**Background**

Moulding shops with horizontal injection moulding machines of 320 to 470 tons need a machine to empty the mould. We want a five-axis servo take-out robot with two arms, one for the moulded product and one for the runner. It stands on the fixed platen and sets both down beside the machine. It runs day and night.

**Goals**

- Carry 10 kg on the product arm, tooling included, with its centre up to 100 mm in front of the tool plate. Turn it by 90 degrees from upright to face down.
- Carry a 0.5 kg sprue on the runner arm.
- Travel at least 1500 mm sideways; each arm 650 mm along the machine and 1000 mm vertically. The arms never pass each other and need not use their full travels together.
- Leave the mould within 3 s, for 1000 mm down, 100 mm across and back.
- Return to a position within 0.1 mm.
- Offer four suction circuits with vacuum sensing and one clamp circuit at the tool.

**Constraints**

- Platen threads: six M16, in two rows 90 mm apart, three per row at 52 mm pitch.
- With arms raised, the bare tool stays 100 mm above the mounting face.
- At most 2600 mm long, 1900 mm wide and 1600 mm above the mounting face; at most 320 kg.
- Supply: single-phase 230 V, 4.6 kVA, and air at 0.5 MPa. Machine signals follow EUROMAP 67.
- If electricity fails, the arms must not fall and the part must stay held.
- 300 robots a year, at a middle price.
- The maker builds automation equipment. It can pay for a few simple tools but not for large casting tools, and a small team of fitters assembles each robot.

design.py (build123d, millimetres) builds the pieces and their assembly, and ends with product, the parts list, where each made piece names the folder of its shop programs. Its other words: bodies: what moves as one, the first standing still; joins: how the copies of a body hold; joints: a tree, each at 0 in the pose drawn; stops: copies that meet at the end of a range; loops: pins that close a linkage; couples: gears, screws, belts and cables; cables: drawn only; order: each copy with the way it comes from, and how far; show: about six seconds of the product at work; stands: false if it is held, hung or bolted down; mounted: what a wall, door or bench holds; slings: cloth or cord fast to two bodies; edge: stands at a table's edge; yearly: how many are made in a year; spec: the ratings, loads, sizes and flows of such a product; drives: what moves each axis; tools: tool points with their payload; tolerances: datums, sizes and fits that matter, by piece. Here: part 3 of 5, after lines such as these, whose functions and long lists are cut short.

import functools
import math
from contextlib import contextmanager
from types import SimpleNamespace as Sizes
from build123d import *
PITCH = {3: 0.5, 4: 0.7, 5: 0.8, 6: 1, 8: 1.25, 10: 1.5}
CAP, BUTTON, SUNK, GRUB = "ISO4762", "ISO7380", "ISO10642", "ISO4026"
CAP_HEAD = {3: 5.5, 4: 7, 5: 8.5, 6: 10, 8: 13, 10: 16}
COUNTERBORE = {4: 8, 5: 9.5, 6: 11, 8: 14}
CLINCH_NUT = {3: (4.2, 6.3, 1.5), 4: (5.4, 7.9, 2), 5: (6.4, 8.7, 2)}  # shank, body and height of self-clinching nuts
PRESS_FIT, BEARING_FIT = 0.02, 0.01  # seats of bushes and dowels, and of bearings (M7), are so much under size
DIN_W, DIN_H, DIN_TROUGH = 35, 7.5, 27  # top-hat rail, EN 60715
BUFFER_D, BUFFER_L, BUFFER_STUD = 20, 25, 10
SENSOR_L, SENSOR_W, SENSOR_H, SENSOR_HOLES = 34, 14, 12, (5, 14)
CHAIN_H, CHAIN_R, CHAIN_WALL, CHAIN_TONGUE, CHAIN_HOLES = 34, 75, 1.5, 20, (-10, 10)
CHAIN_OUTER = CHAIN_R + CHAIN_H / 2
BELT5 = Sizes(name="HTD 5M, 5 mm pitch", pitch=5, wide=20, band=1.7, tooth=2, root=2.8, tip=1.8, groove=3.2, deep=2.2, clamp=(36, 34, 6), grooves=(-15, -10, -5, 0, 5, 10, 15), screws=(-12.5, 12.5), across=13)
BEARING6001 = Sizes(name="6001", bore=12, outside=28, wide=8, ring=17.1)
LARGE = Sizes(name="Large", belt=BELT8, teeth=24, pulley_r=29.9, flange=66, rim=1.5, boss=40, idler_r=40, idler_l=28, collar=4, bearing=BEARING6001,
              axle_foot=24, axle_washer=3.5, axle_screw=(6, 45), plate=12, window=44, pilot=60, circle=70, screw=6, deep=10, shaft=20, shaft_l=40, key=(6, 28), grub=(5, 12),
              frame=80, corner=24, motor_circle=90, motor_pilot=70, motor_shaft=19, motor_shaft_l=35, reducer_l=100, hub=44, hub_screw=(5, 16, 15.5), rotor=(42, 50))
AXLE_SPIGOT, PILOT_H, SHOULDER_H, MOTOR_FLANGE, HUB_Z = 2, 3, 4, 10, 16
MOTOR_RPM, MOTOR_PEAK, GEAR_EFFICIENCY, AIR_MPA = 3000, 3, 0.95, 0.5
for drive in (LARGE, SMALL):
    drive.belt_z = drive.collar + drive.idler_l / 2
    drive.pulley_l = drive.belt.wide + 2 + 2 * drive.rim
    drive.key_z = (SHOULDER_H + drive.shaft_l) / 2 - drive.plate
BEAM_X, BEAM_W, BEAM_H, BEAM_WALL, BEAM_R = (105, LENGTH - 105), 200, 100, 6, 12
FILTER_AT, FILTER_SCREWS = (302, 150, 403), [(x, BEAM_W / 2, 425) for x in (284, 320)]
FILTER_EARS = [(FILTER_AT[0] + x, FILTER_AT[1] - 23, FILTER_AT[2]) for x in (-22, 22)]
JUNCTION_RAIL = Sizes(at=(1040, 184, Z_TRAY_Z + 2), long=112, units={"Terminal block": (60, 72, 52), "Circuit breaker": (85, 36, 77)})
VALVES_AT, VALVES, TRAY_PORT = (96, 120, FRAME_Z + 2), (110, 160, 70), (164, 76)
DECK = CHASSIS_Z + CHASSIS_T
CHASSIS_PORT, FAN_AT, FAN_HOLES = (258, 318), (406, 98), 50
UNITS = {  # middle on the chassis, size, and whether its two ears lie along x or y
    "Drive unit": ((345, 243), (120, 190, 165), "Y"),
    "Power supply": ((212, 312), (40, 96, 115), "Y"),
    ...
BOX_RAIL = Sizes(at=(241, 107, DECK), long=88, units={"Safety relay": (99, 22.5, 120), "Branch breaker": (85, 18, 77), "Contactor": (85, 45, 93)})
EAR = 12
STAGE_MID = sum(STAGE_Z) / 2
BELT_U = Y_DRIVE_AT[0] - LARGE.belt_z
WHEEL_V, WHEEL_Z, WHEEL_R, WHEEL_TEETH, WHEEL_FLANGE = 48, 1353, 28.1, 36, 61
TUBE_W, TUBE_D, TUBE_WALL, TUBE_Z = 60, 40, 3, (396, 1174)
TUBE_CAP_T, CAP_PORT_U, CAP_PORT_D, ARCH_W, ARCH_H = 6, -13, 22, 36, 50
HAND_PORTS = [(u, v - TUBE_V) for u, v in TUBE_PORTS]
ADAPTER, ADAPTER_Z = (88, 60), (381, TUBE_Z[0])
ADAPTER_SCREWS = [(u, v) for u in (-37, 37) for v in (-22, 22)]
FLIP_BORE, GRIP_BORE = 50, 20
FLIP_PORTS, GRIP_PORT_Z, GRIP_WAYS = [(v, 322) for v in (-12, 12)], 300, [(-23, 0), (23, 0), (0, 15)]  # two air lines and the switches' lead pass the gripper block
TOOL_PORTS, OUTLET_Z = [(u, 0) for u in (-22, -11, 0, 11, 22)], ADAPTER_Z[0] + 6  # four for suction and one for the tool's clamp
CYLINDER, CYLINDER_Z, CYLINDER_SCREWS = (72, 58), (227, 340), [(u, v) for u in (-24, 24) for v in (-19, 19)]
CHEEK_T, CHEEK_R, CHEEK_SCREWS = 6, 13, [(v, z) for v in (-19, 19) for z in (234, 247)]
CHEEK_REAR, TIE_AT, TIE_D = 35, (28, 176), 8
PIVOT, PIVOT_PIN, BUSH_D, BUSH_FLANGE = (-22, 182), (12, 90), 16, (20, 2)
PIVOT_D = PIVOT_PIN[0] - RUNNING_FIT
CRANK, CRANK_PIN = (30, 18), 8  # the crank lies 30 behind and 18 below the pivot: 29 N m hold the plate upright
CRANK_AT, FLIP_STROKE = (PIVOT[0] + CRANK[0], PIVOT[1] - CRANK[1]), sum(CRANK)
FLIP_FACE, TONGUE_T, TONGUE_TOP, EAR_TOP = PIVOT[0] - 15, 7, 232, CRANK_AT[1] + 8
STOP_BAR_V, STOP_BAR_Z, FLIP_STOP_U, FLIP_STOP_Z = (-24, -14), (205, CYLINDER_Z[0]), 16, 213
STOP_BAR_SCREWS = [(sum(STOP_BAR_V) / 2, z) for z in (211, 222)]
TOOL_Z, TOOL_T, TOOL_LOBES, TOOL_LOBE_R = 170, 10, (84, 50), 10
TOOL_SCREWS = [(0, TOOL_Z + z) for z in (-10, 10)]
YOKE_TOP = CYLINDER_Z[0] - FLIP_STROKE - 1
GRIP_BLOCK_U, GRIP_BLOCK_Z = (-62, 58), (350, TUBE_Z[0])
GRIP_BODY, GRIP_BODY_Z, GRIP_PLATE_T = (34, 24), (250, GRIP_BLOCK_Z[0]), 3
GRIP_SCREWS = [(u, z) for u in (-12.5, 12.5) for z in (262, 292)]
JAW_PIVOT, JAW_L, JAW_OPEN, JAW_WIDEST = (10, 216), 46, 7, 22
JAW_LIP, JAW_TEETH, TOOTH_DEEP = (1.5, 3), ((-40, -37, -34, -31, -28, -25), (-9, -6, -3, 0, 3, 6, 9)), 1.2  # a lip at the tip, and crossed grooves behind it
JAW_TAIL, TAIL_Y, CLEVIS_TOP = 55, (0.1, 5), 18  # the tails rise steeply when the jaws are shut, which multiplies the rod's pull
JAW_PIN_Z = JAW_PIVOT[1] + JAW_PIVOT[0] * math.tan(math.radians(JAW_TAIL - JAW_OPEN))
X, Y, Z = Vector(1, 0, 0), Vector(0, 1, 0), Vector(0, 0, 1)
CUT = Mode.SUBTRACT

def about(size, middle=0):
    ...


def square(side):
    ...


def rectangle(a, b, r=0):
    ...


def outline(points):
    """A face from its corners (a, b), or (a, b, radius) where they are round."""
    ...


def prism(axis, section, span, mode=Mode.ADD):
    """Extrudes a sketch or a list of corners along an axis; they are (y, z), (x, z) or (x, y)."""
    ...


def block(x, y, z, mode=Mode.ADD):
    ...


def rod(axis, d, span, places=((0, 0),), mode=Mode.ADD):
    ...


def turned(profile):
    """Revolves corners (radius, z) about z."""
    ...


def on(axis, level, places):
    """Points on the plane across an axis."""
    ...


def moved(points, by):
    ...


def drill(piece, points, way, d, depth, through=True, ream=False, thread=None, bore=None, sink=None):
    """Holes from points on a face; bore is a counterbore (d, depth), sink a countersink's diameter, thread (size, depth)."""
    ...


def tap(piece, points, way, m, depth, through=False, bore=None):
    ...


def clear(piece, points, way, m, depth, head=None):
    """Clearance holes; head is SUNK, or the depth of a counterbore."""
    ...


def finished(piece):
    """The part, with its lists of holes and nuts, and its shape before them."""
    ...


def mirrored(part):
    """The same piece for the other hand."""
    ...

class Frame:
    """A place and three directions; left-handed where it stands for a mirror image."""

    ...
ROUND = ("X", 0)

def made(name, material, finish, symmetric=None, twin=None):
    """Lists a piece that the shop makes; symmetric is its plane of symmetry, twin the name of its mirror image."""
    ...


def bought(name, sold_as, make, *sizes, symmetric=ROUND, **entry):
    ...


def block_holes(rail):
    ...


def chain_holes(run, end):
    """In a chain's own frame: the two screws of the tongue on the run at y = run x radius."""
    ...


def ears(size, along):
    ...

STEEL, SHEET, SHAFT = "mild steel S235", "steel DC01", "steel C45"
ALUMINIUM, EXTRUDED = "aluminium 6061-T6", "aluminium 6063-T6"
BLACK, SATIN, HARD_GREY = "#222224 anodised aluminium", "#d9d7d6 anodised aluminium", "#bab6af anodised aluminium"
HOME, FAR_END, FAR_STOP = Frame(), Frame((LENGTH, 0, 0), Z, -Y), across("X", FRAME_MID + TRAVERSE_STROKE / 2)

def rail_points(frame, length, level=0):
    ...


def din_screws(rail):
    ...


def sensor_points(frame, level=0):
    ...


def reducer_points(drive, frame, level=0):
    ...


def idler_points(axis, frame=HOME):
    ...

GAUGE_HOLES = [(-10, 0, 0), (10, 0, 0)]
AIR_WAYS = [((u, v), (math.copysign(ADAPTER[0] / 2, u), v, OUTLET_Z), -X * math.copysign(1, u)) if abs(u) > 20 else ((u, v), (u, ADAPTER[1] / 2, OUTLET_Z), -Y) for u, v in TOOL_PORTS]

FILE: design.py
@made("Wrist adapter", ALUMINIUM, HARD_GREY)
def make_wrist_adapter():
    thick = ADAPTER_Z[1] - ADAPTER_Z[0]
    with BuildPart() as p:
        prism("Z", rectangle(about(ADAPTER[0]), about(ADAPTER[1]), 2), ADAPTER_Z)
        clear(p, on("Z", ADAPTER_Z[0], HAND_PORTS), Z, 5, thick, 6)
        clear(p, on("Z", ADAPTER_Z[1], ADAPTER_SCREWS), -Z, 5, thick, 6)
        drill(p, on("Z", ADAPTER_Z[1], TOOL_PORTS), -Z, 4.2, ADAPTER_Z[1] - OUTLET_Z + 2, through=False, thread=(5, 6.5))
        for port, mouth, way in AIR_WAYS:  # M5 ports for the user's tool
            tap(p, [mouth], way, 5, 8)
            drill(p, [mouth], way, 3, (Vector(*port, OUTLET_Z) - Vector(mouth)).length, through=False)
    return finished(p)


@made("Wrist head", ALUMINIUM, HARD_GREY)
def make_wrist_head():
    flange, (w, d) = ADAPTER_Z[0] - 16, CYLINDER
    with BuildPart() as p:
        prism("Z", rectangle(about(ADAPTER[0]), about(ADAPTER[1]), 2), (flange, ADAPTER_Z[0]))
        prism("Z", rectangle(about(w), about(d), 1), (CYLINDER_Z[1], flange))
        for at in ADAPTER_SCREWS:
            prism("Z", rectangle(about(14, at[0]), about(22, at[1] * 1.4), 4.5), (CYLINDER_Z[1], flange), CUT)
        tap(p, on("Z", ADAPTER_Z[0], ADAPTER_SCREWS), -Z, 5, 12)
        clear(p, on("Z", ADAPTER_Z[0], CYLINDER_SCREWS), -Z, 5, ADAPTER_Z[0] - CYLINDER_Z[1], 20)
    return finished(p)


@made("Wrist cheek", ALUMINIUM, HARD_GREY, twin="Wrist cheek mirrored")
def make_wrist_cheek():
    span, (v, z), r, edge = (CYLINDER[0] / 2, CYLINDER[0] / 2 + CHEEK_T), PIVOT, CHEEK_R, -CYLINDER[1] / 2
    with BuildPart() as p:
        prism("X", [(v - r, z - r, r), (CHEEK_REAR, z - r, 4), (CHEEK_REAR, 255, 3), (edge, 255, 3), (edge, 208, 10), (v - r, 196, 10)], span)
        clear(p, on("X", span[1], CHEEK_SCREWS), -X, 5, CHEEK_T, SUNK)
        clear(p, on("X", span[1], STOP_BAR_SCREWS + [TIE_AT]), -X, 4, CHEEK_T, SUNK)
        drill(p, on("X", span[1], [PIVOT]), -X, BUSH_D - PRESS_FIT, CHEEK_T, ream=True)
        drill(p, on("X", span[1], [(a, CHEEK_SCREWS[0][1]) for a in (-6, 6)] + [(0, b) for b in (198, 210, 222)]), -X, 3, CHEEK_T)
    return finished(p)


@made("Wrist cheek mirrored", ALUMINIUM, HARD_GREY)
def make_wrist_cheek_mirrored():
    return mirrored(make_wrist_cheek())


@made("Cheek tie", STEEL, "zinc steel", ROUND)
def make_cheek_tie():
    with BuildPart() as p:
        rod("Z", TIE_D, about(CYLINDER[0]))
        for z, way in zip(about(CYLINDER[0]), (Z, -Z)):
            tap(p, [(0, 0, z)], way, 4, 12)
    return finished(p)


@made("Stop bar", STEEL, "zinc steel")
def make_stop_bar():
    """Its two set screws, each with a lock nut, set the plate's angle at both ends of the flip."""
    with BuildPart() as p:
        block(about(CYLINDER[0]), STOP_BAR_V, STOP_BAR_Z)
        tap(p, [(s * FLIP_STOP_U, STOP_BAR_V[0], FLIP_STOP_Z) for s in (-1, 1)], Y, 8, STOP_BAR_V[1] - STOP_BAR_V[0], True)
        for u, way in zip(about(CYLINDER[0]), (X, -X)):
            tap(p, on("X", u, STOP_BAR_SCREWS), way, 4, 11)
    return finished(p)


@made("Flip block", ALUMINIUM, HARD_GREY)
def make_flip_block():
    """Its tongue meets one stop screw when the plate is upright, and an ear the other when it is flipped."""
    (v, z), (crank_v, crank_z), span, back = PIVOT, CRANK_AT, about(CYLINDER[0] - 2 * BUSH_FLANGE[1] - 0.3), FLIP_FACE + TONGUE_T
    with BuildPart() as p:
        prism("X", [(FLIP_FACE, crank_z - 8), (crank_v + 8, crank_z - 8, 8), (crank_v + 8, EAR_TOP, 2), (v + 20, EAR_TOP, 8.5), (v + 8, z + 12, 8), (back, z + 12, 8.5),
                    (back, TONGUE_TOP, 2), (FLIP_FACE, TONGUE_TOP, 2)], span)
        block(about(17), (v - 7, crank_v + 10), (crank_z - 10, TONGUE_TOP), CUT)  # room for the yoke
        for u, way in zip(span, (X, -X)):
            drill(p, [(u, *PIVOT)], way, round(PIVOT_D - PRESS_FIT, 2), span[1] - 8.5, ream=True)
            drill(p, [(u, *CRANK_AT)], way, CRANK_PIN - PRESS_FIT, span[1] - 8.5, ream=True)
        tap(p, on("Y", FLIP_FACE, TOOL_SCREWS), Y, 6, v - 7 - FLIP_FACE, True)
    return finished(p)


@made("Wrist yoke", SHAFT, "blackened steel")
def make_wrist_yoke():
    """Screws against the piston rod's shoulder, with thread lock; the crank pin runs in its hardened slot."""
    z, (front, rear) = CRANK_AT[1], (PIVOT[0] + CRANK[1] - 5, PIVOT[0] + round(math.hypot(*CRANK)) + 5)
    with BuildPart() as p:
        prism("X", [(front - 3, z - 10, 5), (rear + 4, z - 10, 5), (rear + 4, YOKE_TOP, 8), (front - 3, YOKE_TOP, 2)], about(16))
        prism("X", rectangle((front, rear), about(CRANK_PIN + 0.2, z), (CRANK_PIN + 0.2) / 2), about(16), CUT)
        drill(p, [(0, 0, YOKE_TOP)], -Z, 6.8, YOKE_TOP - z - 2, thread=(8, 10))
    return finished(p)


TOOL_LOBES_AT = [(u, TOOL_Z + z) for u in about(TOOL_LOBES[0]) for z in about(TOOL_LOBES[1])]


def tool_plate_section():
    with BuildSketch() as lobed:
        with Locations((0, TOOL_Z)):
            Rectangle(TOOL_LOBES[0] + 10, TOOL_LOBES[1] + 10)
        with Locations(*TOOL_LOBES_AT):
            Circle(TOOL_LOBE_R)
        fillet(lobed.vertices().filter_by(lambda v: abs(abs(v.X) - TOOL_LOBES[0] / 2 - 5) < 0.01 or abs(abs(v.Y - TOOL_Z) - TOOL_LOBES[1] / 2 - 5) < 0.01), 6)
    return lobed.sketch


@made("Tool plate", ALUMINIUM, BLACK)
def make_tool_plate():
    span = (FLIP_FACE - TOOL_T, FLIP_FACE)
    field = [(s * u, TOOL_Z + z) for s in (-1, 1) for u, z in ((28, -16), (28, 0), (28, 16), (15, -20), (15, 0), (15, 20))]
    with BuildPart() as p:
        prism("Y", tool_plate_section(), span)
        clear(p, on("Y", span[0], TOOL_SCREWS), Y, 6, TOOL_T, 6)
        tap(p, on("Y", span[0], TOOL_LOBES_AT), Y, 6, TOOL_T, True)
        tap(p, on("Y", span[0], field), Y, 5, TOOL_T, True)
    return finished(p)


# ======================================================================== sprue gripper

GRIP_TOP_SCREWS = [(-10, 0), (10, 0)]


@made("Gripper block", ALUMINIUM, HARD_GREY)
def make_gripper_block():
    (left, right), (low, top) = GRIP_BLOCK_U, GRIP_BLOCK_Z
    with BuildPart() as p:
        prism("Y", [(left, low), (right, low), (right, top - 14), (right - 6, top - 14), (right - 6, top), (left + 10, top), (left + 10, top - 14), (left, top - 14)], about(TUBE_D + 4))
        clear(p, on("Z", low, HAND_PORTS), Z, 5, top - low, 26)
        clear(p, on("Z", top, GRIP_TOP_SCREWS), -Z, 5, top - low, 26)
        clear(p, on("Z", top, GRIP_WAYS), -Z, 8, top - low)
        drill(p, [(left, 0, low + z) for z in (10, 22)], X, 8, 12, through=False)
    return finished(p)


@made("Gripper plate", ALUMINIUM, HARD_GREY)
def make_gripper_plate():
    (u, z), half = JAW_PIVOT, GRIP_BODY[0] / 2
    side = [(half + 2, z - 10, 9), (half + 2, z + 17, 2), (half + 8, z + 17, 3), (half + 8, z + 25, 3), (half, z + 25, 2), (half, 304, 3)]
    with BuildPart() as p:
        prism("Y", side + [(-a, b, r) for a, b, r in side[::-1]], about(GRIP_PLATE_T))
        clear(p, on("Y", -GRIP_PLATE_T / 2, GRIP_SCREWS), Y, 3, GRIP_PLATE_T)
        drill(p, on("Y", -GRIP_PLATE_T / 2, [(s * 12, z + b) for s in (-1, 1) for b in (16, 28)] + [(0, z + 10)]), Y, 3, GRIP_PLATE_T)
        drill(p, on("Y", -GRIP_PLATE_T / 2, [(-u, z), (u, z)]), Y, 5 - PRESS_FIT, GRIP_PLATE_T, ream=True)
    return finished(p)

@made("Gripper jaw", "alloy steel 42CrMo4", "zinc steel")
def make_gripper_jaw():
    """About its pivot, shut; the forked tails of both jaws lie side by side in the rod eye."""
    u, half, slope, (rows, columns) = JAW_PIVOT[0], GRIP_BODY[1] / 2 - 0.2, math.radians(JAW_TAIL), JAW_TEETH
    face, lip = JAW_LIP[0] - u, JAW_LIP[1] - JAW_L
    vee = lambda at: [(face + TOOTH_DEEP, at), (face - 0.2, at + TOOTH_DEEP + 0.2), (face - 0.2, at - TOOTH_DEEP - 0.2)]
    fork = [(0, 5.5, 0), (20.5, 4.6, 1), (20.5, 2.1, 0), (9.5, 2.1, 2.1), (9.5, -2.1, 2.1), (20.5, -2.1, 0), (20.5, -4.6, 1), ((5.5 - 4.6 * math.sin(slope)) / math.cos(slope), -4.6, 3)]
    with BuildPart() as p:
        prism("Y", [(-u, -JAW_L), (2, -JAW_L, 3), (5.5, -14, 10), (5.5, 5.5, 5.5), (-5.5, 5.5, 5.5), (-5.5, -16, 6), (face, -23), (face, lip), (-u, lip)], (-half, half))
        prism("Y", [(b * math.sin(slope) - a * math.cos(slope), a * math.sin(slope) + b * math.cos(slope), r) for a, b, r in fork] + [(-5.5, -9), (0, -9)], TAIL_Y)
        drill(p, [(0, -half, 0)], Y, 5.1, 2 * half, ream=True)
        for z in rows:
            prism("Y", vee(z), (-half, half), CUT)
        for y in columns:
            prism("Z", vee(y), (rows[0], -16), CUT)
    return finished(p)


@made("Rod eye", SHAFT, "zinc steel")
def make_rod_eye():
    """A clevis, screwed against the piston rod's shoulder with thread lock."""
    gap, root = TAIL_Y[1] + 0.2, 11
    with BuildPart() as p:
        prism("X", [(-10, -4), (-gap, -4), (-gap, root, 2.2), (gap, root, 2.2), (gap, -4), (10, -4), (10, CLEVIS_TOP, 3), (-10, CLEVIS_TOP, 3)], about(8))
        drill(p, [(0, -10, 0)], Y, 4 - PRESS_FIT, 20, ream=True)
        tap(p, [(0, 0, CLEVIS_TOP)], -Z, 4, CLEVIS_TOP - root, True)
    return finished(p)


# ======================================================================== bought pieces

def female(points, way, m, depth):
    """The entries of a bought unit's tapped holes."""
    return [{"male": False, "d": m, "pitch": PITCH[m], "from": list(p), "to": list(Vector(p) + way * depth)} for p in points]


def male(m, top, bottom):
    return [{"male": True, "d": m, "pitch": PITCH[m], "from": [0, 0, top], "to": [0, 0, bottom]}]


def hexagon(across_flats):
    return [(across_flats / math.sqrt(3) * math.cos(math.radians(a)), across_flats / math.sqrt(3) * math.sin(math.radians(a))) for a in range(0, 360, 60)]


def octagon(side, corner):
    a, b = side / 2, side / 2 - corner
    return [(x, y, 2) for x, y in ((a, -b), (a, b), (b, a), (-b, a), (-a, b), (-a, -b), (-b, -a), (b, -a))]


def make_screw(kind, m, long):
    r, lead = m / 2, 0.12 * m
    head = {CAP: [(r, 0), (CAP_HEAD[m] / 2, 0), (CAP_HEAD[m] / 2, 0.9 * m), (CAP_HEAD[m] / 2 - 0.08 * m, m), (0, m)],
            BUTTON: [(r, 0), (0.95 * m, 0), (0.95 * m, 0.08 * m), (0.86 * m, 0.22 * m), (0.39 * m, 0.55 * m), (0, 0.55 * m)],
            SUNK: [(r, -0.62 * m), (1.12 * m, 0), (0, 0)], GRUB: [(r, 0), (0, 0)]}[kind]
    top, key = head[-1][1], round(2 * {CAP: 0.8, BUTTON: 0.62, SUNK: 0.62, GRUB: 0.5}[kind] * m) / 2
    with BuildPart() as p:
        turned([(0, -long), (r - lead, -long), (r, lead - long)] + head)
        prism("Z", hexagon(key), (top - (0.55 if kind in (CAP, GRUB) else 0.38) * m, top), CUT)
    return p.part


def screw(kind, m, long):
    """Every button screw has a nylon locking patch on its thread."""
    name = {CAP: "Cap screw", BUTTON: "Nylon-patch button screw", SUNK: "Countersunk screw", GRUB: "Set screw"}[kind]
    return bought(f"{name} M{m}x{long}", f"{kind} M{m}x{long}", make_screw, kind, m, long)


def make_dowel(d, long):
    r, lead = d / 2, d / 10
    with BuildPart() as p:
        turned([(0, 0), (r - lead, 0), (r, lead), (r, long - lead), (r - lead, long), (0, long)])
    return p.part


def dowel(name, d, long):
    return bought(name, f"ISO2338 {d}x{long}", make_dowel, d, long)


def hardened_pin(name, d, long):
    return bought(name, f"hardened dowel pin {d} m6 x {long}, steel, ISO 8734", make_dowel, d, long, material="bearing steel", finish="bright steel")


def make_clinch_nut(m):
    shank, body, high = CLINCH_NUT[m]
    with BuildPart() as p:
        turned([(m / 2, -0.9), (shank / 2, -0.9), (shank / 2, 0), (body / 2, 0), (body / 2, high), (m / 2, high)])
    return p.part


def make_axle_washer(drive):
    m, r = drive.axle_screw[0], int(drive.bearing.ring) / 2
    with BuildPart() as p:
        turned([(m / 2 + 0.2, 0), (r, 0), (r, drive.axle_washer), (1.12 * m, drive.axle_washer), (m / 2 + 0.2, drive.axle_washer - 0.62 * m + 0.2)])
    return p.part


def make_ring(inside, outside, long):
    with BuildPart() as p:
        turned(rectangle((inside / 2, outside / 2), (0, long)))
    return p.part


def spacer(bore, outside, long, metal="steel"):
    material = {"steel": STEEL, "aluminium": ALUMINIUM}[metal]
    return bought(f"Spacer {bore}x{long:g}", f"{metal} spacer sleeve {bore} x {outside} x {long:g}", make_ring, bore + 0.2, outside, long, material=material, finish=metal)


def bearing_rings(b):
    return (bought(f"Bearing {b.name} inner ring", f"BEARING {b.name}", make_ring, b.bore, b.ring, b.wide),
            bought(f"Bearing {b.name} outer ring", f"BEARING {b.name}", make_ring, b.ring + 0.2, b.outside, b.wide))


def rail_section(rail, play=0):
    w, n, h = rail.foot / 2 + play, rail.waist / 2 + play, rail.high
    half = [(w, 0), (w, 0.45 * h + play / 2), (n, 0.58 * h + play / 2), (n, 0.68 * h - play / 2), (w, 0.8 * h - play / 2), (w, 0.95 * h + play), (w - 0.05 * h, h + play)]
    return half + [(-a, b) for a, b in half[::-1]]


def make_rail(rail, long):
    with BuildPart() as p:
        prism("X", rail_section(rail), about(long))
        drill(p, rail_points(HOME, long, rail.high), -Z, rail.hole, rail.high, bore=(rail.head, rail.sink))
    return p.part


def make_rail_block(rail):
    with BuildPart() as p:
        prism("X", rectangle(about(rail.wide), (rail.gap, rail.top), 0.8), about(rail.steel))
        prism("X", rectangle(about(rail.wide - 1), (rail.gap, rail.top - 0.6), 1.5), about(rail.long))
        rod("X", 6, (rail.long / 2, rail.long / 2 + 8), [(0, rail.top - 5)])  # grease nipple
        prism("X", rail_section(rail, 0.15), about(rail.long), CUT)
        drill(p, block_holes(rail), -Z, rail.screw, rail.deep)
    return p.part


def guide(name, rail, long):
    """The names of a profile rail and of its block."""
    sold_as = f"profile rail and carriage {rail.name}, {long} long, {rail.kn} kN"
    return (bought(f"{name} rail", sold_as, make_rail, rail, long, symmetric=("Y", 0), material="bearing steel", finish="#958a70 steel", grams=round(rail.kg_m * long)),
            bought(f"{name} rail block", sold_as, make_rail_block, rail, symmetric=("Y", 0), material="bearing steel", finish="#9a9c62 steel", grams=rail.grams,
                   threads=female(block_holes(rail), -Z, rail.screw, rail.deep)))


def make_buffer():
    r = BUFFER_D / 2
    with BuildPart() as p:
        turned([(0, -BUFFER_STUD), (3, -BUFFER_STUD), (3, 0), (r, 0), (r, BUFFER_L, 2), (4, BUFFER_L), (4, BUFFER_L - 4), (0, BUFFER_L - 4)])
    return p.part


BUFFER = bought("Buffer", f"polyurethane buffer {BUFFER_D} x {BUFFER_L}, steel stud M6 x {BUFFER_STUD}", make_buffer, material="rubber", finish="#b8621c plastic", grams=14, threads=male(6, 0, -BUFFER_STUD))


def make_switch():
    with BuildPart() as p:
        prism("Z", rectangle((0, SENSOR_L), about(SENSOR_W), 1.5), (0, SENSOR_H))
        clear(p, sensor_points(HOME), Z, 3, SENSOR_H)
    return p.part


HOME_SWITCH, ARM_SWITCH, GAP_SWITCH = (bought(name, sold_as, make_switch, symmetric=("Y", 0), material="PBT-GF30", finish="#d08a20 plastic", grams=10) for name, sold_as in (
    ("Home switch", "inductive proximity switch, block type, sensing at its top, 24 V, 5 mm range"),
    ("Arm home switch", "inductive proximity switch, block type, sensing at its end, 24 V, 5 mm range"),
    ("Gap switch", "photoelectric switch, block type, background suppression, 24 V, 50 to 300 mm range")))


# ---- servo drives

def motor_holes(drive):
    return square(round(drive.motor_circle / math.sqrt(2), 1))


def plug_places(axis):
    """The middles of a motor's power and encoder plugs."""
    return [(0, axis.drive.frame / 2 + 4, z - axis.long) for z in (round(axis.long * 0.58), 38)]


def make_stator(axis):
    d, long = axis.drive, axis.long
    with BuildPart() as p:
        prism("Z", rectangle(about(d.frame), about(d.frame), 4), (-MOTOR_FLANGE, 0))
        prism("Z", octagon(d.frame - 1, d.corner), (22 - long, -MOTOR_FLANGE))
        prism("Z", octagon(d.frame - 4, d.corner - 1), (8 - long, 22 - long))  # encoder
        prism("Z", octagon(d.frame - 18, d.corner - 7), (-long, 8 - long))
        rod("Z", d.motor_pilot, (0, 3))
        for _, y, z in plug_places(axis):
            prism("Y", rectangle(about(18), about(32, z), 4), (y - 6, y + 4))
        for s in (-1, 1):
            for y in about(d.frame - 2 * d.corner - 12):
                block(about(2, s * (d.frame - 1) / 2), about(2, y), (26 - long, -MOTOR_FLANGE - 6), CUT)
        rod("Z", d.rotor[0] + 1, (-d.rotor[1] - 20.5, -19.5), mode=CUT)
        rod("Z", d.motor_shaft + 0.1, (20 - long, 3), mode=CUT)
        clear(p, on("Z", 0, motor_holes(d)), -Z, d.screw, MOTOR_FLANGE)
    return p.part


def make_rotor(axis):
    d = axis.drive
    with BuildPart() as p:
        rod("Z", d.motor_shaft, (21 - axis.long, d.motor_shaft_l))
        rod("Z", d.rotor[0], (-d.rotor[1] - 20, -20))
        chamfer(p.edges().sort_by(Axis.Z)[-1], 0.5)
    return p.part


def motor(axis):
    sold_as = f"AC servo motor {axis.watts} W 230 V, {axis.torque} N m, {MOTOR_RPM} rpm, {axis.drive.frame} flange, rotor {axis.inertia} kg cm2, 17-bit absolute encoder" + (f", 24 V brake {axis.brake} N m" if axis.brake else "")
    return (bought(f"{axis.name} motor stator", sold_as, make_stator, axis, material="aluminium A380", finish="#1f1f21 paint", grams=round(0.72 * axis.grams)),
            bought(f"{axis.name} motor rotor", sold_as, make_rotor, axis, material=SHAFT, finish="steel", grams=round(0.28 * axis.grams)))


def hub_screw_seat(drive):
    """Where the head of the screw bears that clamps the reducer's hub on the motor's shaft."""
    return drive.hub_screw[2], drive.hub_screw[0] + 1, -drive.plate - drive.reducer_l + HUB_Z


def make_reducer_housing(drive):
    face, back = -drive.plate, -drive.plate - drive.reducer_l
    x, y, z = hub_screw_seat(drive)
    with BuildPart() as p:
        if drive is LARGE:
            rod("Z", drive.frame, (back + 22, face))
            prism("Z", rectangle(about(drive.frame), about(drive.frame), 4), (back, back + 22))
        else:
            prism("Z", rectangle(about(62), about(62), 2), (face - 85, face))
            rod("Z", 52, (back + 8, face - 85))
            prism("Z", rectangle(about(drive.frame), about(drive.frame), 4), (back, back + 8))
        rod("Z", drive.pilot, (face, face + PILOT_H))
        rod("Z", drive.motor_pilot, (back, back + 4), mode=CUT)
        rod("Z", drive.hub + 7, (back, back + drive.motor_shaft_l + 3.5), mode=CUT)
        rod("Z", drive.shaft + 5.1, (back, face + PILOT_H), mode=CUT)
        rod("Z", drive.pilot + 1, (face - 45.5, face - 19.5), mode=CUT)
        drill(p, [(x, drive.frame, z)], -Y, COUNTERBORE[drive.hub_screw[0]], drive.frame)
        drill(p, reducer_points(drive, HOME, face), -Z, drive.screw, drive.deep)
        drill(p, on("Z", back, motor_holes(drive)), Z, drive.screw, 12 if drive is LARGE else 8)
    return p.part


def make_reducer_input(drive):
    back, (m, long, _) = -drive.plate - drive.reducer_l, drive.hub_screw
    x, y, z = hub_screw_seat(drive)
    with BuildPart() as p:
        rod("Z", drive.hub, (back + 7, back + drive.motor_shaft_l + 3))
        rod("Z", drive.shaft + 5, (back + drive.motor_shaft_l, -drive.plate - 45.5))
        rod("Z", drive.motor_shaft, (back, back + drive.motor_shaft_l + 0.5), mode=CUT)
        block((0, drive.hub), about(1.5), (back, back + drive.motor_shaft_l - 4), CUT)
        clear(p, [(x, y + 20, z)], -Y, m, y + 20, 20)
        drill(p, [(x, 0, z)], -Y, m, drive.hub / 2)
    return p.part


def key_section(drive):
    wide, long = drive.key
    return rectangle(about(wide), about(long, drive.key_z), wide / 2)


def key_floor(drive):
    return drive.shaft / 2 - (drive.key[0] + 1) / 2


def make_reducer_output(drive):
    face, low, top = -drive.plate, SHOULDER_H - drive.plate, drive.shaft_l - drive.plate
    r, collar, carrier = drive.shaft / 2, drive.shaft / 2 + 2.5, drive.pilot / 2
    with BuildPart() as p:
        turned([(0, face - 45), (carrier, face - 45), (carrier, face - 20), (collar, face - 20), (collar, low), (r, low), (r, top - 0.5), (r - 0.5, top), (0, top)])
        prism("X", key_section(drive), (key_floor(drive), r), CUT)
    return p.part


def reducer(axis):
    d, grams = axis.drive, 2100 if axis.drive is LARGE else 1300
    sold_as, (x, _, z) = f"planetary reducer {d.frame} frame, {axis.ratio}:1, clamping hub {d.motor_shaft}, keyed shaft {d.shaft}", hub_screw_seat(d)
    holes = female(reducer_points(d, HOME, -d.plate), -Z, d.screw, d.deep) + female(on("Z", -d.plate - d.reducer_l, motor_holes(d)), Z, d.screw, 12 if d is LARGE else 8)
    return (bought(f"{axis.name} reducer housing", sold_as, make_reducer_housing, d, symmetric=None, material=ALUMINIUM, finish="#6c6c6e anodised aluminium", grams=round(0.6 * grams), threads=holes),
            bought(f"{axis.name} reducer input", sold_as, make_reducer_input, d, symmetric=None, material=SHAFT, finish="steel", grams=round(0.15 * grams),
                   threads=female([(x, -0.75, z)], -Y, d.hub_screw[0], 2 * d.hub_screw[0] + 2)),
            bought(f"{axis.name} reducer output", sold_as, make_reducer_output, d, symmetric=None, material=SHAFT, finish="steel", grams=round(0.25 * grams)))


def make_key(wide, long):
    with BuildPart() as key:
        with BuildSketch():
            SlotOverall(long, wide)
        extrude(amount=wide)
        chamfer(key.faces().sort_by(Axis.Z)[0].edges() + key.faces().sort_by(Axis.Z)[-1].edges(), 0.3)
    return key.part


def toothed_wheel(belt, teeth, r, flange, rim, span):
    """A pulley's teeth between its two flanges."""
    inner = (span[0] + rim, span[1] - rim)
    rod("Z", 2 * r, inner)
    rod("Z", belt.groove, inner, [tuple(X.rotate(Axis.Z, 360 * k / teeth) * (r - belt.deep + belt.groove / 2))[:2] for k in range(teeth)], CUT)
    rod("Z", flange, (span[0], inner[0]))
    rod("Z", flange, (inner[1], span[1]))


def make_pulley(drive):
    span = about(drive.pulley_l, drive.belt_z)
    whole = (SHOULDER_H - drive.plate, span[1])
    with BuildPart() as p:
        toothed_wheel(drive.belt, drive.teeth, drive.pulley_r, drive.flange, drive.rim, span)
        rod("Z", drive.boss, (whole[0], span[0]))
        rod("Z", drive.shaft, whole, mode=CUT)
        block((0, key_floor(drive) + drive.key[0] + 0.3), about(drive.key[0]), whole, CUT)
        drill(p, [(0, -drive.pulley_r, drive.belt_z)], Y, drive.grub[0], drive.pulley_r)
    return p.part


def pulley(d):
    return bought(f"{d.name} pulley", f"timing pulley {d.belt.name}, {d.teeth} teeth, {d.belt.wide} mm belt, with hub, bore {d.shaft}, keyway", make_pulley, d, symmetric=None, material=ALUMINIUM, finish="aluminium",
                  threads=female([(0, d.belt.deep - d.pulley_r, d.belt_z)], Y, d.grub[0], d.pulley_r - d.belt.deep - d.shaft / 2))


WHEEL_L = BELT5.wide + 4


def make_doubling_wheel():
    b = BEARING6001
    with BuildPart() as p:
        toothed_wheel(BELT5, WHEEL_TEETH, WHEEL_R, WHEEL_FLANGE, 1, (0, WHEEL_L))
        rod("Z", b.outside - 4, (0, WHEEL_L), mode=CUT)
        for span in ((0, b.wide), (WHEEL_L - b.wide, WHEEL_L)):
            rod("Z", b.outside - BEARING_FIT, span, mode=CUT)
    return p.part


WHEEL = bought("Doubling wheel", f"toothed idler pulley {BELT5.name}, {WHEEL_TEETH} teeth, {BELT5.wide} mm belt, for two 6001 bearings", make_doubling_wheel, material=ALUMINIUM, finish="black anodised aluminium")


def make_open_belt(belt, span):
    """Lies along -x from the frame of its first clamp, to a second one at span; the teeth point to -z."""
    first, last = belt.grooves[-1], -span - belt.grooves[-1]
    count = round((first - last) / belt.pitch)
    teeth = [(first + (last - first) * k / count + a, z) for k in range(count + 1)
             for a, z in ((belt.root / 2, 0), (belt.tip / 2, -belt.tooth), (-belt.tip / 2, -belt.tooth), (-belt.root / 2, 0))]
    with BuildPart() as p:
        prism("Y", [(first + belt.pitch / 2, belt.band), (first + belt.pitch / 2, 0)] + teeth + [(last - belt.pitch / 2, 0), (last - belt.pitch / 2, belt.band)], about(belt.wide))
    return p.part


def polar(r, degrees, middle=(0, 0)):
    return middle[0] + r * math.cos(math.radians(degrees)), middle[1] + r * math.sin(math.radians(degrees))


def belt_leaves(axis):
    """The angles round the pulley at which the belt leaves it for the left and the right idler."""
    d = axis.drive
    return [math.degrees(math.atan2(y, x) + side * math.acos((d.pulley_r + d.belt.band + d.idler_r) / math.hypot(x, y))) for (x, y, _), side in zip(idler_points(axis), (1, -1))]


def make_belt_loop(axis):
    """The stretch of an open belt that the idlers lift off its straight run and lay round the pulley, with the teeth that are in mesh."""
    d, (left, right), (left_at, right_at) = axis.drive, belt_leaves(axis), idler_points(axis)
    belt, span = d.belt, about(d.belt.wide, d.belt_z)

    def side(on_pulley, on_idler):
        arcs = [[polar(on_idler, a, left_at) for a in (90, (left - 90) / 2, left - 180)], [polar(on_pulley, a) for a in (left, 270, right)],
                [polar(on_idler, a, right_at) for a in (right + 180, (right + 270) / 2, 90)]]
        return [Edge.make_three_point_arc(*arc) for arc in arcs] + [Edge.make_line(a[-1], b[0]) for a, b in zip(arcs, arcs[1:])]

    ends = [Edge.make_line(polar(d.idler_r, 90, at), polar(d.idler_r + belt.band, 90, at)) for at in (left_at, right_at)]
    tooth = outline([(d.pulley_r + 0.5, -belt.root / 2), (d.pulley_r + 0.5, belt.root / 2), (d.pulley_r - belt.tooth, belt.root / 2, belt.root / 2), (d.pulley_r - belt.tooth, -belt.root / 2, belt.root / 2)])
    with BuildPart() as p:
        prism("Z", Face(Wire(side(d.pulley_r + belt.band, d.idler_r) + side(d.pulley_r, d.idler_r + belt.band) + ends)), span)
        prism("Z", Sketch([tooth.rotate(Axis.Z, a) for a in range(0, 720, 360 // d.teeth) if left < a < right + 360]), span)
        block((left_at[0] + d.idler_r / 3, right_at[0] - d.idler_r / 3), (axis.reach - 0.8, axis.reach), span)
        block(about(4 * axis.reach), (axis.reach, 2 * axis.reach), span, CUT)
    return p.part


def make_doubling_belt():
    ends, span = (2 * STAGE_MID - WHEEL_Z, WHEEL_Z), about(BELT5.wide, BELT_U)
    with BuildPart() as p:
        for r, mode in ((WHEEL_R + BELT5.band, Mode.ADD), (WHEEL_R, CUT)):
            prism("X", rectangle(about(2 * r, WHEEL_V), (ends[0] - r, ends[1] + r), r), span, mode)
    return p.part


def timing_belt(name, belt, finish, make, *sizes, symmetric=("Y", 0)):
    return bought(name, f"timing belt {belt.name}, {belt.wide} wide, polyurethane with high-flex steel cords, open length", make, *sizes, symmetric=symmetric, material="rubber", finish=finish, flexible=True)


BLACK_BELT, PALE_BELT = "black rubber", "#cfc6b4 plastic"


# ---- cable chains

def u_section(near, far, lower, upper):
    """A band between two radii that runs round the origin, from x = -lower on the one run to x = -upper on the other."""
    return [(-lower, -far), (far, -far, far), (far, far, far), (-upper, far), (-upper, near), (near, near, near), (near, -near, near), (-lower, -near)]


def make_chain(wide, lower, upper):
    """A closed cable chain with its fixed end bracket."""
    near, far, t = CHAIN_OUTER - CHAIN_H, CHAIN_OUTER, CHAIN_WALL
    with BuildPart() as p:
        prism("Z", u_section(near, far, lower, upper), about(wide))
        prism("Z", u_section(near + t, far - t, lower, upper), about(wide - 2 * t), CUT)
        rod("Z", 6.1, about(wide), [(6 - upper, CHAIN_R)], CUT)
        chain_bracket(p, wide, -1, lower)
    return p.part


def chain_bracket(piece, wide, run, end):
    block((-end - CHAIN_TONGUE, -end), (run * CHAIN_OUTER, run * (CHAIN_OUTER - 6)), about(wide))
    drill(piece, chain_holes(run, end), -Y * run, 4, 6)


def make_chain_end(wide, upper):
    """Its two cheeks snap into the last link."""
    with BuildPart() as p:
        for s in (-1, 1):
            face = s * (wide / 2 - CHAIN_WALL)
            block((-upper - 6, -upper + 11), about(CHAIN_H - 2 * CHAIN_WALL, CHAIN_R), (face, face - s * CHAIN_WALL))
            rod("Z", 6, about(1.2, face), [(6 - upper, CHAIN_R)])
        chain_bracket(p, wide, 1, upper)
    return p.part


def cable_chain(name, wide, lower, upper):
    sold_as = f"closed cable chain {CHAIN_H} x {wide}, bend radius {CHAIN_R}, {lower + upper + math.pi * CHAIN_R:.0f} long, its end brackets with M4 inserts and combs for cable ties"
    looks = dict(symmetric=("Z", 0), material="PA6", finish="#454548 plastic")
    return (bought(name, sold_as, make_chain, wide, lower, upper, flexible=True, threads=female(chain_holes(-1, lower), Y, 4, 6), **looks),
            bought(f"{name} end", sold_as, make_chain_end, wide, upper, threads=female(chain_holes(1, upper), -Y, 4, 6), **looks))


# ---- air

def make_filter_body():
    with BuildPart() as p:
        prism("Z", rectangle(about(54), about(54), 4), (-60, 0))
        turned([(0, -152), (4, -152), (4, -140), (7, -140), (7, -128), (14, -128), (21, -121, 8), (21, -60), (0, -60)])
        rod("Z", 40, (0, 5))
        rod("X", 16, about(70), [(0, -30)])
        drill(p, moved(FILTER_EARS, -Vector(FILTER_AT)), -Z, 4, 9)
        for s in (-1, 1):
            drill(p, [(35 * s, 0, -30)], -X * s, 8, 14)
    return p.part


def make_filter_knob():
    with BuildPart() as p:
        turned([(0, 5), (18, 5), (18, 52, 2), (0, 52)])
        rod("Z", 4, (14, 52), [tuple(X.rotate(Axis.Z, a) * 19)[:2] for a in range(0, 360, 45)], CUT)
    return p.part


def make_filter_gauge():
    with BuildPart() as p:
        prism("Y", rectangle(about(30), about(30, -30), 3), (27, 33))
        rod("Y", 22, (32, 33), [(0, -30)], CUT)
    return p.part


FILTER_NAME = "air filter-regulator G1/4 with gauge and pressure switch, 0.5 MPa, 8 mm push-in ports"
FILTER = (bought("Filter-regulator", FILTER_NAME, make_filter_body, material="aluminium A380", finish="#bab6af paint", grams=380, threads=female(moved(FILTER_EARS, -Vector(FILTER_AT)), -Z, 4, 9)),
          bought("Regulator knob", FILTER_NAME, make_filter_knob, material="ABS", finish="#2a2a2c plastic", grams=30),
          bought("Regulator gauge", FILTER_NAME, make_filter_gauge, material="PC", finish="#c47a4a plastic", grams=10))


def make_vacuum_switch():
    with BuildPart() as p:
        prism("Z", rectangle(about(30), about(30), 2), (0, 10))
        prism("Z", rectangle(about(22), (-3, 11), 1), (9.4, 10), CUT)
        rod("Z", 8, (-10, 0))
        drill(p, GAUGE_HOLES, Z, 3, 7.5)
    return p.part


VACUUM_SWITCH = bought("Vacuum switch", "digital vacuum switch 30 x 30, 24 V, with 4 mm push-in elbow", make_vacuum_switch, material="ABS", finish="#47474a plastic", grams=20, threads=female(GAUGE_HOLES, Z, 3, 7.5))


def make_hose_barb():
    barbs = [corner for z in (6, 10, 14) for corner in ((2, z), (2.4, z))]
    with BuildPart() as p:
        turned([(0, -4.5), (2.5, -4.5), (2.5, 0), (2, 4)] + barbs + [(2, 18), (0, 18)])
        prism("Z", hexagon(8), (0, 4))
        rod("Z", 2.5, (-4.5, 18), mode=CUT)
    return p.part


HOSE_BARB = bought("Hose barb", "hose barb fitting M5, hose 4 mm, straight, brass", make_hose_barb, material="brass", finish="brass", grams=3.4, threads=male(5, -0.8, -4.5))


def make_speed_control(size):
    """An elbow that swivels on its stud, with a needle on the stud's axis and a push-in collet along y."""
    with BuildPart() as p:
        turned([(0, -size.stud), (size.thread / 2, -size.stud), (size.thread / 2, 0), (size.body / 2, 0), (size.body / 2, size.arm + 7), (2, size.arm + 7), (2, size.arm + 11),
                (4, size.arm + 11), (4, size.arm + 15), (0, size.arm + 15)])
        rod("Y", 10.4, (0, ELBOW_L), [(0, size.arm)])
        rod("Y", 6, (ELBOW_L - 13, ELBOW_L), [(0, size.arm)], CUT)
    return p.part


def speed_control(name, size):
    return bought(f"{name} speed control", f"elbow speed control valve {size.name}, meter-out, 6 mm push-in", make_speed_control, size, material="brass", finish="nickel", grams=size.grams,
                  threads=[{"male": True, "d": size.thread, "pitch": size.pitch, "from": [0, 0, 0], "to": [0, 0, -size.stud]}])


ELBOW_L = 22
G1_8 = Sizes(name="G1/8", thread=9.73, pitch=0.907, stud=5.5, body=14, arm=13, grams=18)
M5_PORT = Sizes(name="M5", thread=5, pitch=PITCH[5], stud=3.5, body=9, arm=6, grams=6)
FLIP_ELBOWS = [Frame((CYLINDER[0] / 2, *at), X) for at in FLIP_PORTS]
GRIP_ELBOWS = [Frame((s * GRIP_BODY[0] / 2, 0, GRIP_PORT_Z), X * s) for s in (-1, 1)]
FLIP_HOLES = [(on("Z", CYLINDER_Z[1], CYLINDER_SCREWS), -Z, 5, 12)] + [(on("X", s * CYLINDER[0] / 2, CHEEK_SCREWS), -X * s, 5, 11) for s in (-1, 1)]
GRIP_HOLES = [(on("Z", GRIP_BODY_Z[1], GRIP_TOP_SCREWS), -Z, 5, 12)] + [(on("Y", s * GRIP_BODY[1] / 2, GRIP_SCREWS), -Y * s, 3, 7) for s in (-1, 1)]
FLIP_ROD = Sizes(d=16, thread=8, end=YOKE_TOP, stud=9, piston=(250, 270), room=(249, 319), port=G1_8, elbows=FLIP_ELBOWS)
GRIP_ROD = Sizes(d=6, thread=4, end=JAW_PIN_Z + CLEVIS_TOP, stud=6, piston=(276, 288), room=(271.4, 293.4), port=M5_PORT, elbows=GRIP_ELBOWS)


def cylinder_inside(piece, bore, piston_rod, holes):
    rod("Z", bore, piston_rod.room, mode=CUT)
    rod("Z", piston_rod.d + 0.1, (piston_rod.end, piston_rod.room[0]), mode=CUT)
    for seat in piston_rod.elbows:
        drill(piece, [seat.at], -seat.z, piston_rod.port.thread, piston_rod.port.stud + 2)
    for points, way, m, depth in holes:
        drill(piece, points, way, m, depth)


def make_flip_cylinder():
    w, d = CYLINDER
    with BuildPart() as p:
        prism("Z", rectangle(about(w), about(d), 3), CYLINDER_Z)
        for u in (-27, -14, 14, 27):  # grooves for the end switches
            for v in about(d):
                block(about(3, u), about(4, v), (CYLINDER_Z[0] + 8, CYLINDER_Z[1] - 3), CUT)
        drill(p, [(-w / 2, 0, z) for z in range(266, 330, 14)], X, 3, 4)
        cylinder_inside(p, FLIP_BORE, FLIP_ROD, FLIP_HOLES)
    return p.part


def make_grip_cylinder():
    w, d = GRIP_BODY
    with BuildPart() as p:
        prism("Z", rectangle(about(w), about(d), 1.5), GRIP_BODY_Z)
        prism("Y", rectangle(about(17), (GRIP_BODY_Z[1] - 43, GRIP_BODY_Z[1] - 8), 2), (-d / 2, 1 - d / 2), CUT)
        drill(p, [(u, -d / 2, z) for u in (-13, 13) for z in (312, 325)], Y, 3, 4)
        cylinder_inside(p, GRIP_BORE, GRIP_ROD, GRIP_HOLES)
    return p.part


def make_piston_rod(bore, size):
    r, stud, (low, high) = size.d / 2, size.thread / 2, size.piston
    with BuildPart() as p:
        turned([(0, size.end - size.stud), (stud, size.end - size.stud), (stud, size.end), (r, size.end), (r, low), (bore / 2 - 0.05, low), (bore / 2 - 0.05, high), (0, high)])
    return p.part


def air_cylinder(name, bore, make, size, holes, grams, cushions):
    stroke, port = size.room[1] - size.room[0] - size.piston[1] + size.piston[0], size.port
    sold_as = f"double-acting air cylinder, bore {bore}, stroke {stroke:.0f}, rod {size.d}, with {port.name} side ports, {cushions} and two end switches"
    ports = [{"male": False, "d": port.thread, "pitch": port.pitch, "from": list(seat.at), "to": list(seat.at - seat.z * (port.stud + 2))} for seat in size.elbows]
    return (bought(f"{name} cylinder", sold_as, make, material=ALUMINIUM, finish=HARD_GREY, grams=grams[0], threads=ports + [t for row in holes for t in female(*row)]),
            bought(f"{name} piston rod", sold_as, make_piston_rod, bore, size, material=SHAFT, finish="chrome", grams=grams[1], threads=male(size.thread, size.end, size.end - size.stud)))


def make_bush():
    bore, (flange, thick) = PIVOT_PIN[0] / 2 + 0.02, BUSH_FLANGE
    with BuildPart() as p:
        turned([(bore, -thick), (flange / 2, -thick), (flange / 2, 0), (BUSH_D / 2, 0), (BUSH_D / 2, CHEEK_T - 0.4), (BUSH_D / 2 - 0.4, CHEEK_T), (bore, CHEEK_T)])
    return p.part


def make_thin_nut():
    with BuildPart() as p:
        prism("Z", hexagon(13), (0, 4))
        rod("Z", 8, (0, 4), mode=CUT)
    return p.part


FLIP_CYLINDER = air_cylinder("Wrist", FLIP_BORE, make_flip_cylinder, FLIP_ROD, FLIP_HOLES, (900, 250), "adjustable air cushions at both ends")
GRIP_CYLINDER = air_cylinder("Gripper", GRIP_BORE, make_grip_cylinder, GRIP_ROD, GRIP_HOLES, (190, 30), "rubber bumpers")
WRIST_PIN = bought("Wrist pin", f"hardened and ground shaft {PIVOT_PIN[0]} f7 x {PIVOT_PIN[1]}, steel, chamfered", make_dowel, PIVOT_D, PIVOT_PIN[1], material="bearing steel", finish="bright steel")
BUSH = bought("Wrist bush", f"flanged sintered bronze bush {PIVOT_PIN[0]} x {BUSH_D} x {CHEEK_T + BUSH_FLANGE[1]}, flange {BUSH_FLANGE[0]} x {BUSH_FLANGE[1]}", make_bush, material="sintered bronze", finish="bronze")
STOP_NUT, BAR_WASHER = bought("Stop lock nut", "ISO4035 M8", make_thin_nut), bought("Washer M8", "ISO7089 M8", make_ring, 8.4, 16, 1.6)


# ---- electrics

def socket_places(size, rows, each):
    return [(size[0] * (0.3 * row - 0.25), (k + 0.5) * size[1] / each - size[1] / 2, size[2] - 6) for row in range(rows) for k in range(each)]


def make_unit(size, along, ribs, sockets):
    """A case on two ears, with cooling ribs or dividers on its side, and sockets on top."""
    w, d, h = size
    with BuildPart() as p:
        prism("Z", rectangle(about(w), about(d), 1.5), (0, h))
        prism("Z", rectangle(*((about(w + 2 * EAR), about(min(d, 20))) if along == "X" else (about(min(w, 20)), about(d + 2 * EAR))), 2), (0, 2))
        for k in range(ribs):
            block((w * 0.3, w / 2), about(d / ribs / 2, (k + 0.5) * d / ribs - d / 2), (3, h), CUT)
        for x, y, z in socket_places(size, *sockets):
            block(about(12, x), about(11, y), (z, h), CUT)
        clear(p, on("Z", 0, ears(size, along)), Z, 4, 2)
    return p.part


SOCKETS = {}


def unit(name, sold_as, point, size, along, ribs, sockets, material, finish, grams):
    SOCKETS[name] = [(at, Z) for at in moved(socket_places(size, *sockets), (*point, DECK)[:3])]
    return bought(name, sold_as, make_unit, size, along, ribs, sockets, material=material, finish=finish, grams=grams)


for name, sold_as, *rest in (
        ("Drive unit", "five-axis servo drive and robot controller in one case, 230 V 4.6 kVA, with safe torque off, dynamic brake relays and keyed plugs", 14, (2, 15), ALUMINIUM, "#3a3a3d paint", 3800),
        ("Power supply", "enclosed power supply 230 V to 24 V 108 W, 4.5 A, upright", 8, (1, 4), ALUMINIUM, "aluminium", 450),
        ("Mains filter", "mains filter 230 V 25 A with earth stud, upright", 0, (2, 3), SHEET, "zinc steel", 450),
        ("Braking resistor", "braking resistor 50 ohm 200 W, aluminium case, with thermal switch", 0, (1, 1), ALUMINIUM, "aluminium", 450),
        ("Earth bar", "earth bar, brass, 12 ways", 0, (1, 12), "brass", "brass", 180)):
    unit(name, sold_as, *UNITS[name], *rest)
unit("Valve manifold", "valve manifold with inlet check valve, push-in ports and eight 24 V 1 W coils: one double-solenoid valve, one spring-return valve, one normally closed 3/2 valve, four normally open vacuum ejectors",
     VALVES_AT, VALVES, "Y", 8, (2, 8), ALUMINIUM, "aluminium", 1700)


def make_din_rail(long):
    half = [(DIN_TROUGH / 2, 0), (DIN_TROUGH / 2, DIN_H - 1), (DIN_W / 2, DIN_H - 1), (DIN_W / 2, DIN_H), (DIN_TROUGH / 2 - 1, DIN_H), (DIN_TROUGH / 2 - 1, 1)]
    with BuildPart() as p:
        prism("Y", half + [(-a, b) for a, b in half[::-1]], about(long))
        clear(p, din_screws(Sizes(at=(0, 0, 0), long=long)), Z, 4, 1)
    return p.part


def din_terminals(size, end, levels, each):
    return [(end * (size[0] / 2 - 6), (k + 0.5) * size[1] / each - size[1] / 2, z) for z in levels for k in range(each)]


def make_din_unit(size, levels, each):
    """A case whose catches snap under the flanges of a top-hat rail, with terminals in both ends."""
    (w, d, h), edge, shoulder_z = size, DIN_W / 2, max(levels) + 10
    half = [(edge + 0.1, DIN_H), (edge + 0.1, DIN_H - 1.05), (edge - 0.5, DIN_H - 1.05), (edge + 0.4, 3), (edge + 2, 3), (edge + 2, DIN_H), (w / 2, DIN_H), (w / 2, shoulder_z), (22.5, shoulder_z), (22.5, h)]
    with BuildPart() as p:
        prism("Y", half + [(-a, b) for a, b in half[::-1]], about(d - 0.2))
        for end in (-1, 1):
            drill(p, moved(din_terminals(size, end, levels, each), X * 6 * end), -X * end, min(d / each - 2, 12), 6)
    return p.part


def din_places(rail):
    """The units stand side by side, about the rail's middle."""
    edge, places = -sum(size[1] for size in rail.units.values()) / 2, {}
    for name, size in rail.units.items():
        places[name], edge = Vector(rail.at) + Y * (edge + size[1] / 2), edge + size[1]
    return places


for rail, name, sold_as, levels, each, finish, grams in (
        (JUNCTION_RAIL, "Terminal block", "two-level terminal blocks for DIN rail, 4 mm2, for earth, pendant and machine signals", (22, 38), 5, "#8e8e90 plastic", 160),
        (JUNCTION_RAIL, "Circuit breaker", "circuit breaker for DIN rail, 2 poles, 230 V C25", (30,), 2, "#dededa plastic", 220),
        (BOX_RAIL, "Safety relay", "safety relay for DIN rail, 24 V, two channels, with instant and timed contacts (stop category 1)", (70,), 2, "#d8b520 plastic", 200),
        (BOX_RAIL, "Branch breaker", "circuit breaker for DIN rail, 1 pole and neutral, 230 V C6", (40,), 2, "#dededa plastic", 120),
        (BOX_RAIL, "Contactor", "contactor for DIN rail, 2 poles, 230 V 25 A, coil 24 V", (55,), 3, "#55555a plastic", 400)):
    for end, side in ((-1, "near"), (1, "far")):
        SOCKETS[f"{name}, {side}"] = [(at, X * end) for at in moved(din_terminals(rail.units[name], end, levels, each), din_places(rail)[name])]
    bought(name, sold_as, make_din_unit, rail.units[name], levels, each, material="PA6", finish=finish, grams=grams)


CONNECTOR_L, CONNECTOR_PITCH = 14, 1.5


def make_connector(d):
    with BuildPart() as p:
        turned([(0, -4), (d / 2 - 3, -4), (d / 2 - 3, 3), (d / 2 + 2.5, 3, 0.8), (d / 2 + 2.5, 0), (d / 2, 0), (d / 2, -CONNECTOR_L), (0, -CONNECTOR_L)])
        block(about(2), (d / 2 - 4.5, d / 2 - 2), (-4, 2))  # key
    return p.part


def make_connector_nut(d):
    with BuildPart() as p:
        prism("Z", hexagon(d + 4), (0, 4))
        rod("Z", d, (0, 4), mode=CUT)
    return p.part


def connector(use, d, rating):
    """The names of a panel connector and of its nut."""
    thread = lambda is_male, top, bottom: [{"male": is_male, "d": d, "pitch": CONNECTOR_PITCH, "from": [0, 0, top], "to": [0, 0, bottom]}]
    return (bought(f"{use.capitalize()} connector", f"round panel connector M{d} x {CONNECTOR_PITCH}, keyed, {rating}", make_connector, d, material="PA6", finish="black plastic", grams=d, threads=thread(True, 0, -CONNECTOR_L)),
            bought(f"Connector nut M{d}", f"lock nut M{d} x {CONNECTOR_PITCH} for a panel connector", make_connector_nut, d, material="brass", finish="nickel", threads=thread(False, 0, 4)))


def make_fan():
    with BuildPart() as p:
        prism("Z", rectangle(about(60), about(60), 4), (0, 25))
        rod("Z", 57, (0, 25), mode=CUT)
        rod("Z", 26, (0, 24))
        for a in range(0, 360, 90):
            add(Solid.make_box(18, 3, 3, Plane((11, -1.5, 0))).rotate(Axis.Z, a))
        for a in range(0, 360, 72):
            add(Solid.make_box(16, 1, 19, Plane((11.5, -4, 5), X, Z.rotate(Axis.X, -25))).rotate(Axis.Z, a))
        clear(p, on("Z", 0, square(FAN_HOLES)), Z, 4, 25)
    return p.part


FAN = bought("Fan", "axial fan 60 x 60 x 25, 24 V 2 W, 38 m3/h", make_fan, material="PBT-GF30", finish="black plastic", grams=55)


def make_grommet(d, t, blind):
    with BuildPart() as p:
        turned([(d / 2 - 2, 2, 0.4), (d / 2 + 2.5, 2, 0.8), (d / 2 + 2.5, 0, 0.8), (d / 2, 0), (d / 2, -t), (d / 2 + 1.2, -t, 0.4), (d / 2 + 0.4, -t - 2, 0.8), (d / 2 - 2, -t - 2, 0.4)])
        if blind:
            rod("Z", d - 2, (-t, 0))
    return p.part


def grommet(d, t=1.5, blind=False):
    name, bore = ("Blind grommet", "closed") if blind else ("Grommet", f"{d} x {d - 4}")
    return bought(f"{name} {d}", f"rubber grommet for a {d} mm hole, {bore}, {t} mm panel", make_grommet, d, t, blind, material="rubber", finish="black rubber", flexible=True)


def make_cable_bush():
    r, t = CAP_PORT_D / 2, TUBE_CAP_T
    with BuildPart() as p:
        turned([(r - 0.9, 1, 0.4), (r - 0.9, -t - 2), (r - 0.3, -t - 2), (r + 0.4, -t), (r - 0.05, -t), (r - 0.05, 0), (r + 1.5, 0), (r + 1.5, 1, 0.4)])
    return p.part


def make_hole_plug():
    with BuildPart() as p:
        turned([(0, 0), (7.8, 0), (7.8, -8), (8.7, -8), (9.4, -BEAM_WALL), (8.95, -BEAM_WALL), (8.95, 0), (10.5, 0), (10.5, 1, 0.8), (0, 1)])
    return p.part


def make_earth_stud():
    with BuildPart() as p:
        turned([(0, 0), (2.75, 0), (2.75, 1), (2, 1), (2, 9.6), (1.6, 10), (0, 10)])
    return p.part


RING_TERMINAL_HOLE = 4.3  # hole in the ring
RING_TERMINAL_B = 8.5  # ring's outer diameter
RING_TERMINAL_T = 0.8  # ring thickness
RING_TERMINAL_F = 7.8  # from the stud's axis to the sleeve
RING_TERMINAL_H = 10.5  # sleeve length
RING_TERMINAL_BARREL = 4.0  # barrel's outer diameter; its bore is BARREL - 2 T
RING_TERMINAL_BARRELL = 4.8  # barrel length
RING_TERMINAL_SLEEVE = 4.9  # sleeve diameter before crimping

def make_ring_terminal_terminal():
    with BuildPart() as terminal:
        with BuildSketch():
            Circle(RING_TERMINAL_B / 2)
            with Locations((RING_TERMINAL_F / 2 - 0.1, 0)):
                Rectangle(RING_TERMINAL_F - 0.2, 0.85 * RING_TERMINAL_BARREL)  # the neck, which runs into the barrel
            Circle(RING_TERMINAL_HOLE / 2, mode=Mode.SUBTRACT)
        extrude(amount=RING_TERMINAL_T)
        with BuildSketch(Plane.YZ.offset(RING_TERMINAL_F - 0.8)):
            with Locations((0, RING_TERMINAL_BARREL / 2)):
                Circle(RING_TERMINAL_BARREL / 2)
                Circle(RING_TERMINAL_BARREL / 2 - RING_TERMINAL_T, mode=Mode.SUBTRACT)
        extrude(amount=RING_TERMINAL_BARRELL)
    return terminal.part


def make_ring_terminal_sleeve():
    with BuildPart() as sleeve:
        with BuildSketch(Plane.YZ.offset(RING_TERMINAL_F)):
            with Locations((0, RING_TERMINAL_BARREL / 2)):
                Circle(RING_TERMINAL_SLEEVE / 2)
                Circle(RING_TERMINAL_BARREL / 2 + 0.03, mode=Mode.SUBTRACT)
        extrude(amount=RING_TERMINAL_H)
        fillet(sleeve.edges().filter_by(GeomType.CIRCLE).group_by(Axis.X)[-1].sort_by(SortBy.RADIUS)[-1], 0.2)
    return sleeve.part


def make_lock_nut():
    with BuildPart() as p:
        prism("Z", hexagon(7), (0, 3.2))
        turned([(0, 3.2), (3.3, 3.2), (2.8, 5), (0, 5)])
        rod("Z", 4, (0, 5), mode=CUT)
    return p.part


EARTH_STUD = bought("Earth stud", "weld stud M4 x 10, ISO 13918 PT, steel 4.8, copper plated", make_earth_stud, material=STEEL, finish="copper plated steel", threads=male(4, 10, 2))
RING_NAME = "crimp ring terminal M4, blue, 1.5-2.5 mm2"
RING_TERMINAL = (bought("Earth ring terminal", RING_NAME, make_ring_terminal_terminal, symmetric=("Y", 0), material="copper, tinned", finish="tin", grams=0.74),
                 bought("Earth ring sleeve", RING_NAME, make_ring_terminal_sleeve, symmetric=("Y", 0), material="pvc", finish="blue plastic", grams=0.09))
CONTACT_WASHER = bought("Contact washer", "serrated contact washer 6.4 x 11 x 1, steel", make_ring, 6.4, 11, 1, material="spring steel", finish="zinc steel")
EARTH_WASHER, EARTH_NUT = bought("Earth washer", "ISO7089 M4", make_ring, 4.3, 9, 0.8), bought("Earth nut", "ISO10511 M4", make_lock_nut)
LID_WASHER = bought("Lid washer", "self-adhesive rubber washer 3.2 x 8 x 1.3", make_ring, 3.2, 8, 1.3, material="rubber", finish="black rubber", flexible=True)
CABLE_BUSH = bought("Cable bush", f"snap-in cable bush for a {CAP_PORT_D} mm hole in a 6 mm wall", make_cable_bush, material="LDPE", finish="black plastic")
HOLE_PLUG = bought("Hole plug", "snap-in hole plug for an 18 mm hole in a 6 mm wall", make_hole_plug, material="LDPE", finish="#f4f2f1 plastic")


# ======================================================================== assembly

PLACES, BODIES, ORDER = {}, {"base": []}, []
JOINS, JOINTS, STOPS, LOOPS, COUPLES, SLINGS, DRIVES, TOOLS, CABLES = ([] for _ in range(9))


def listed(vector):
    return [round(a, 4) + 0.0 for a in Vector(vector)]
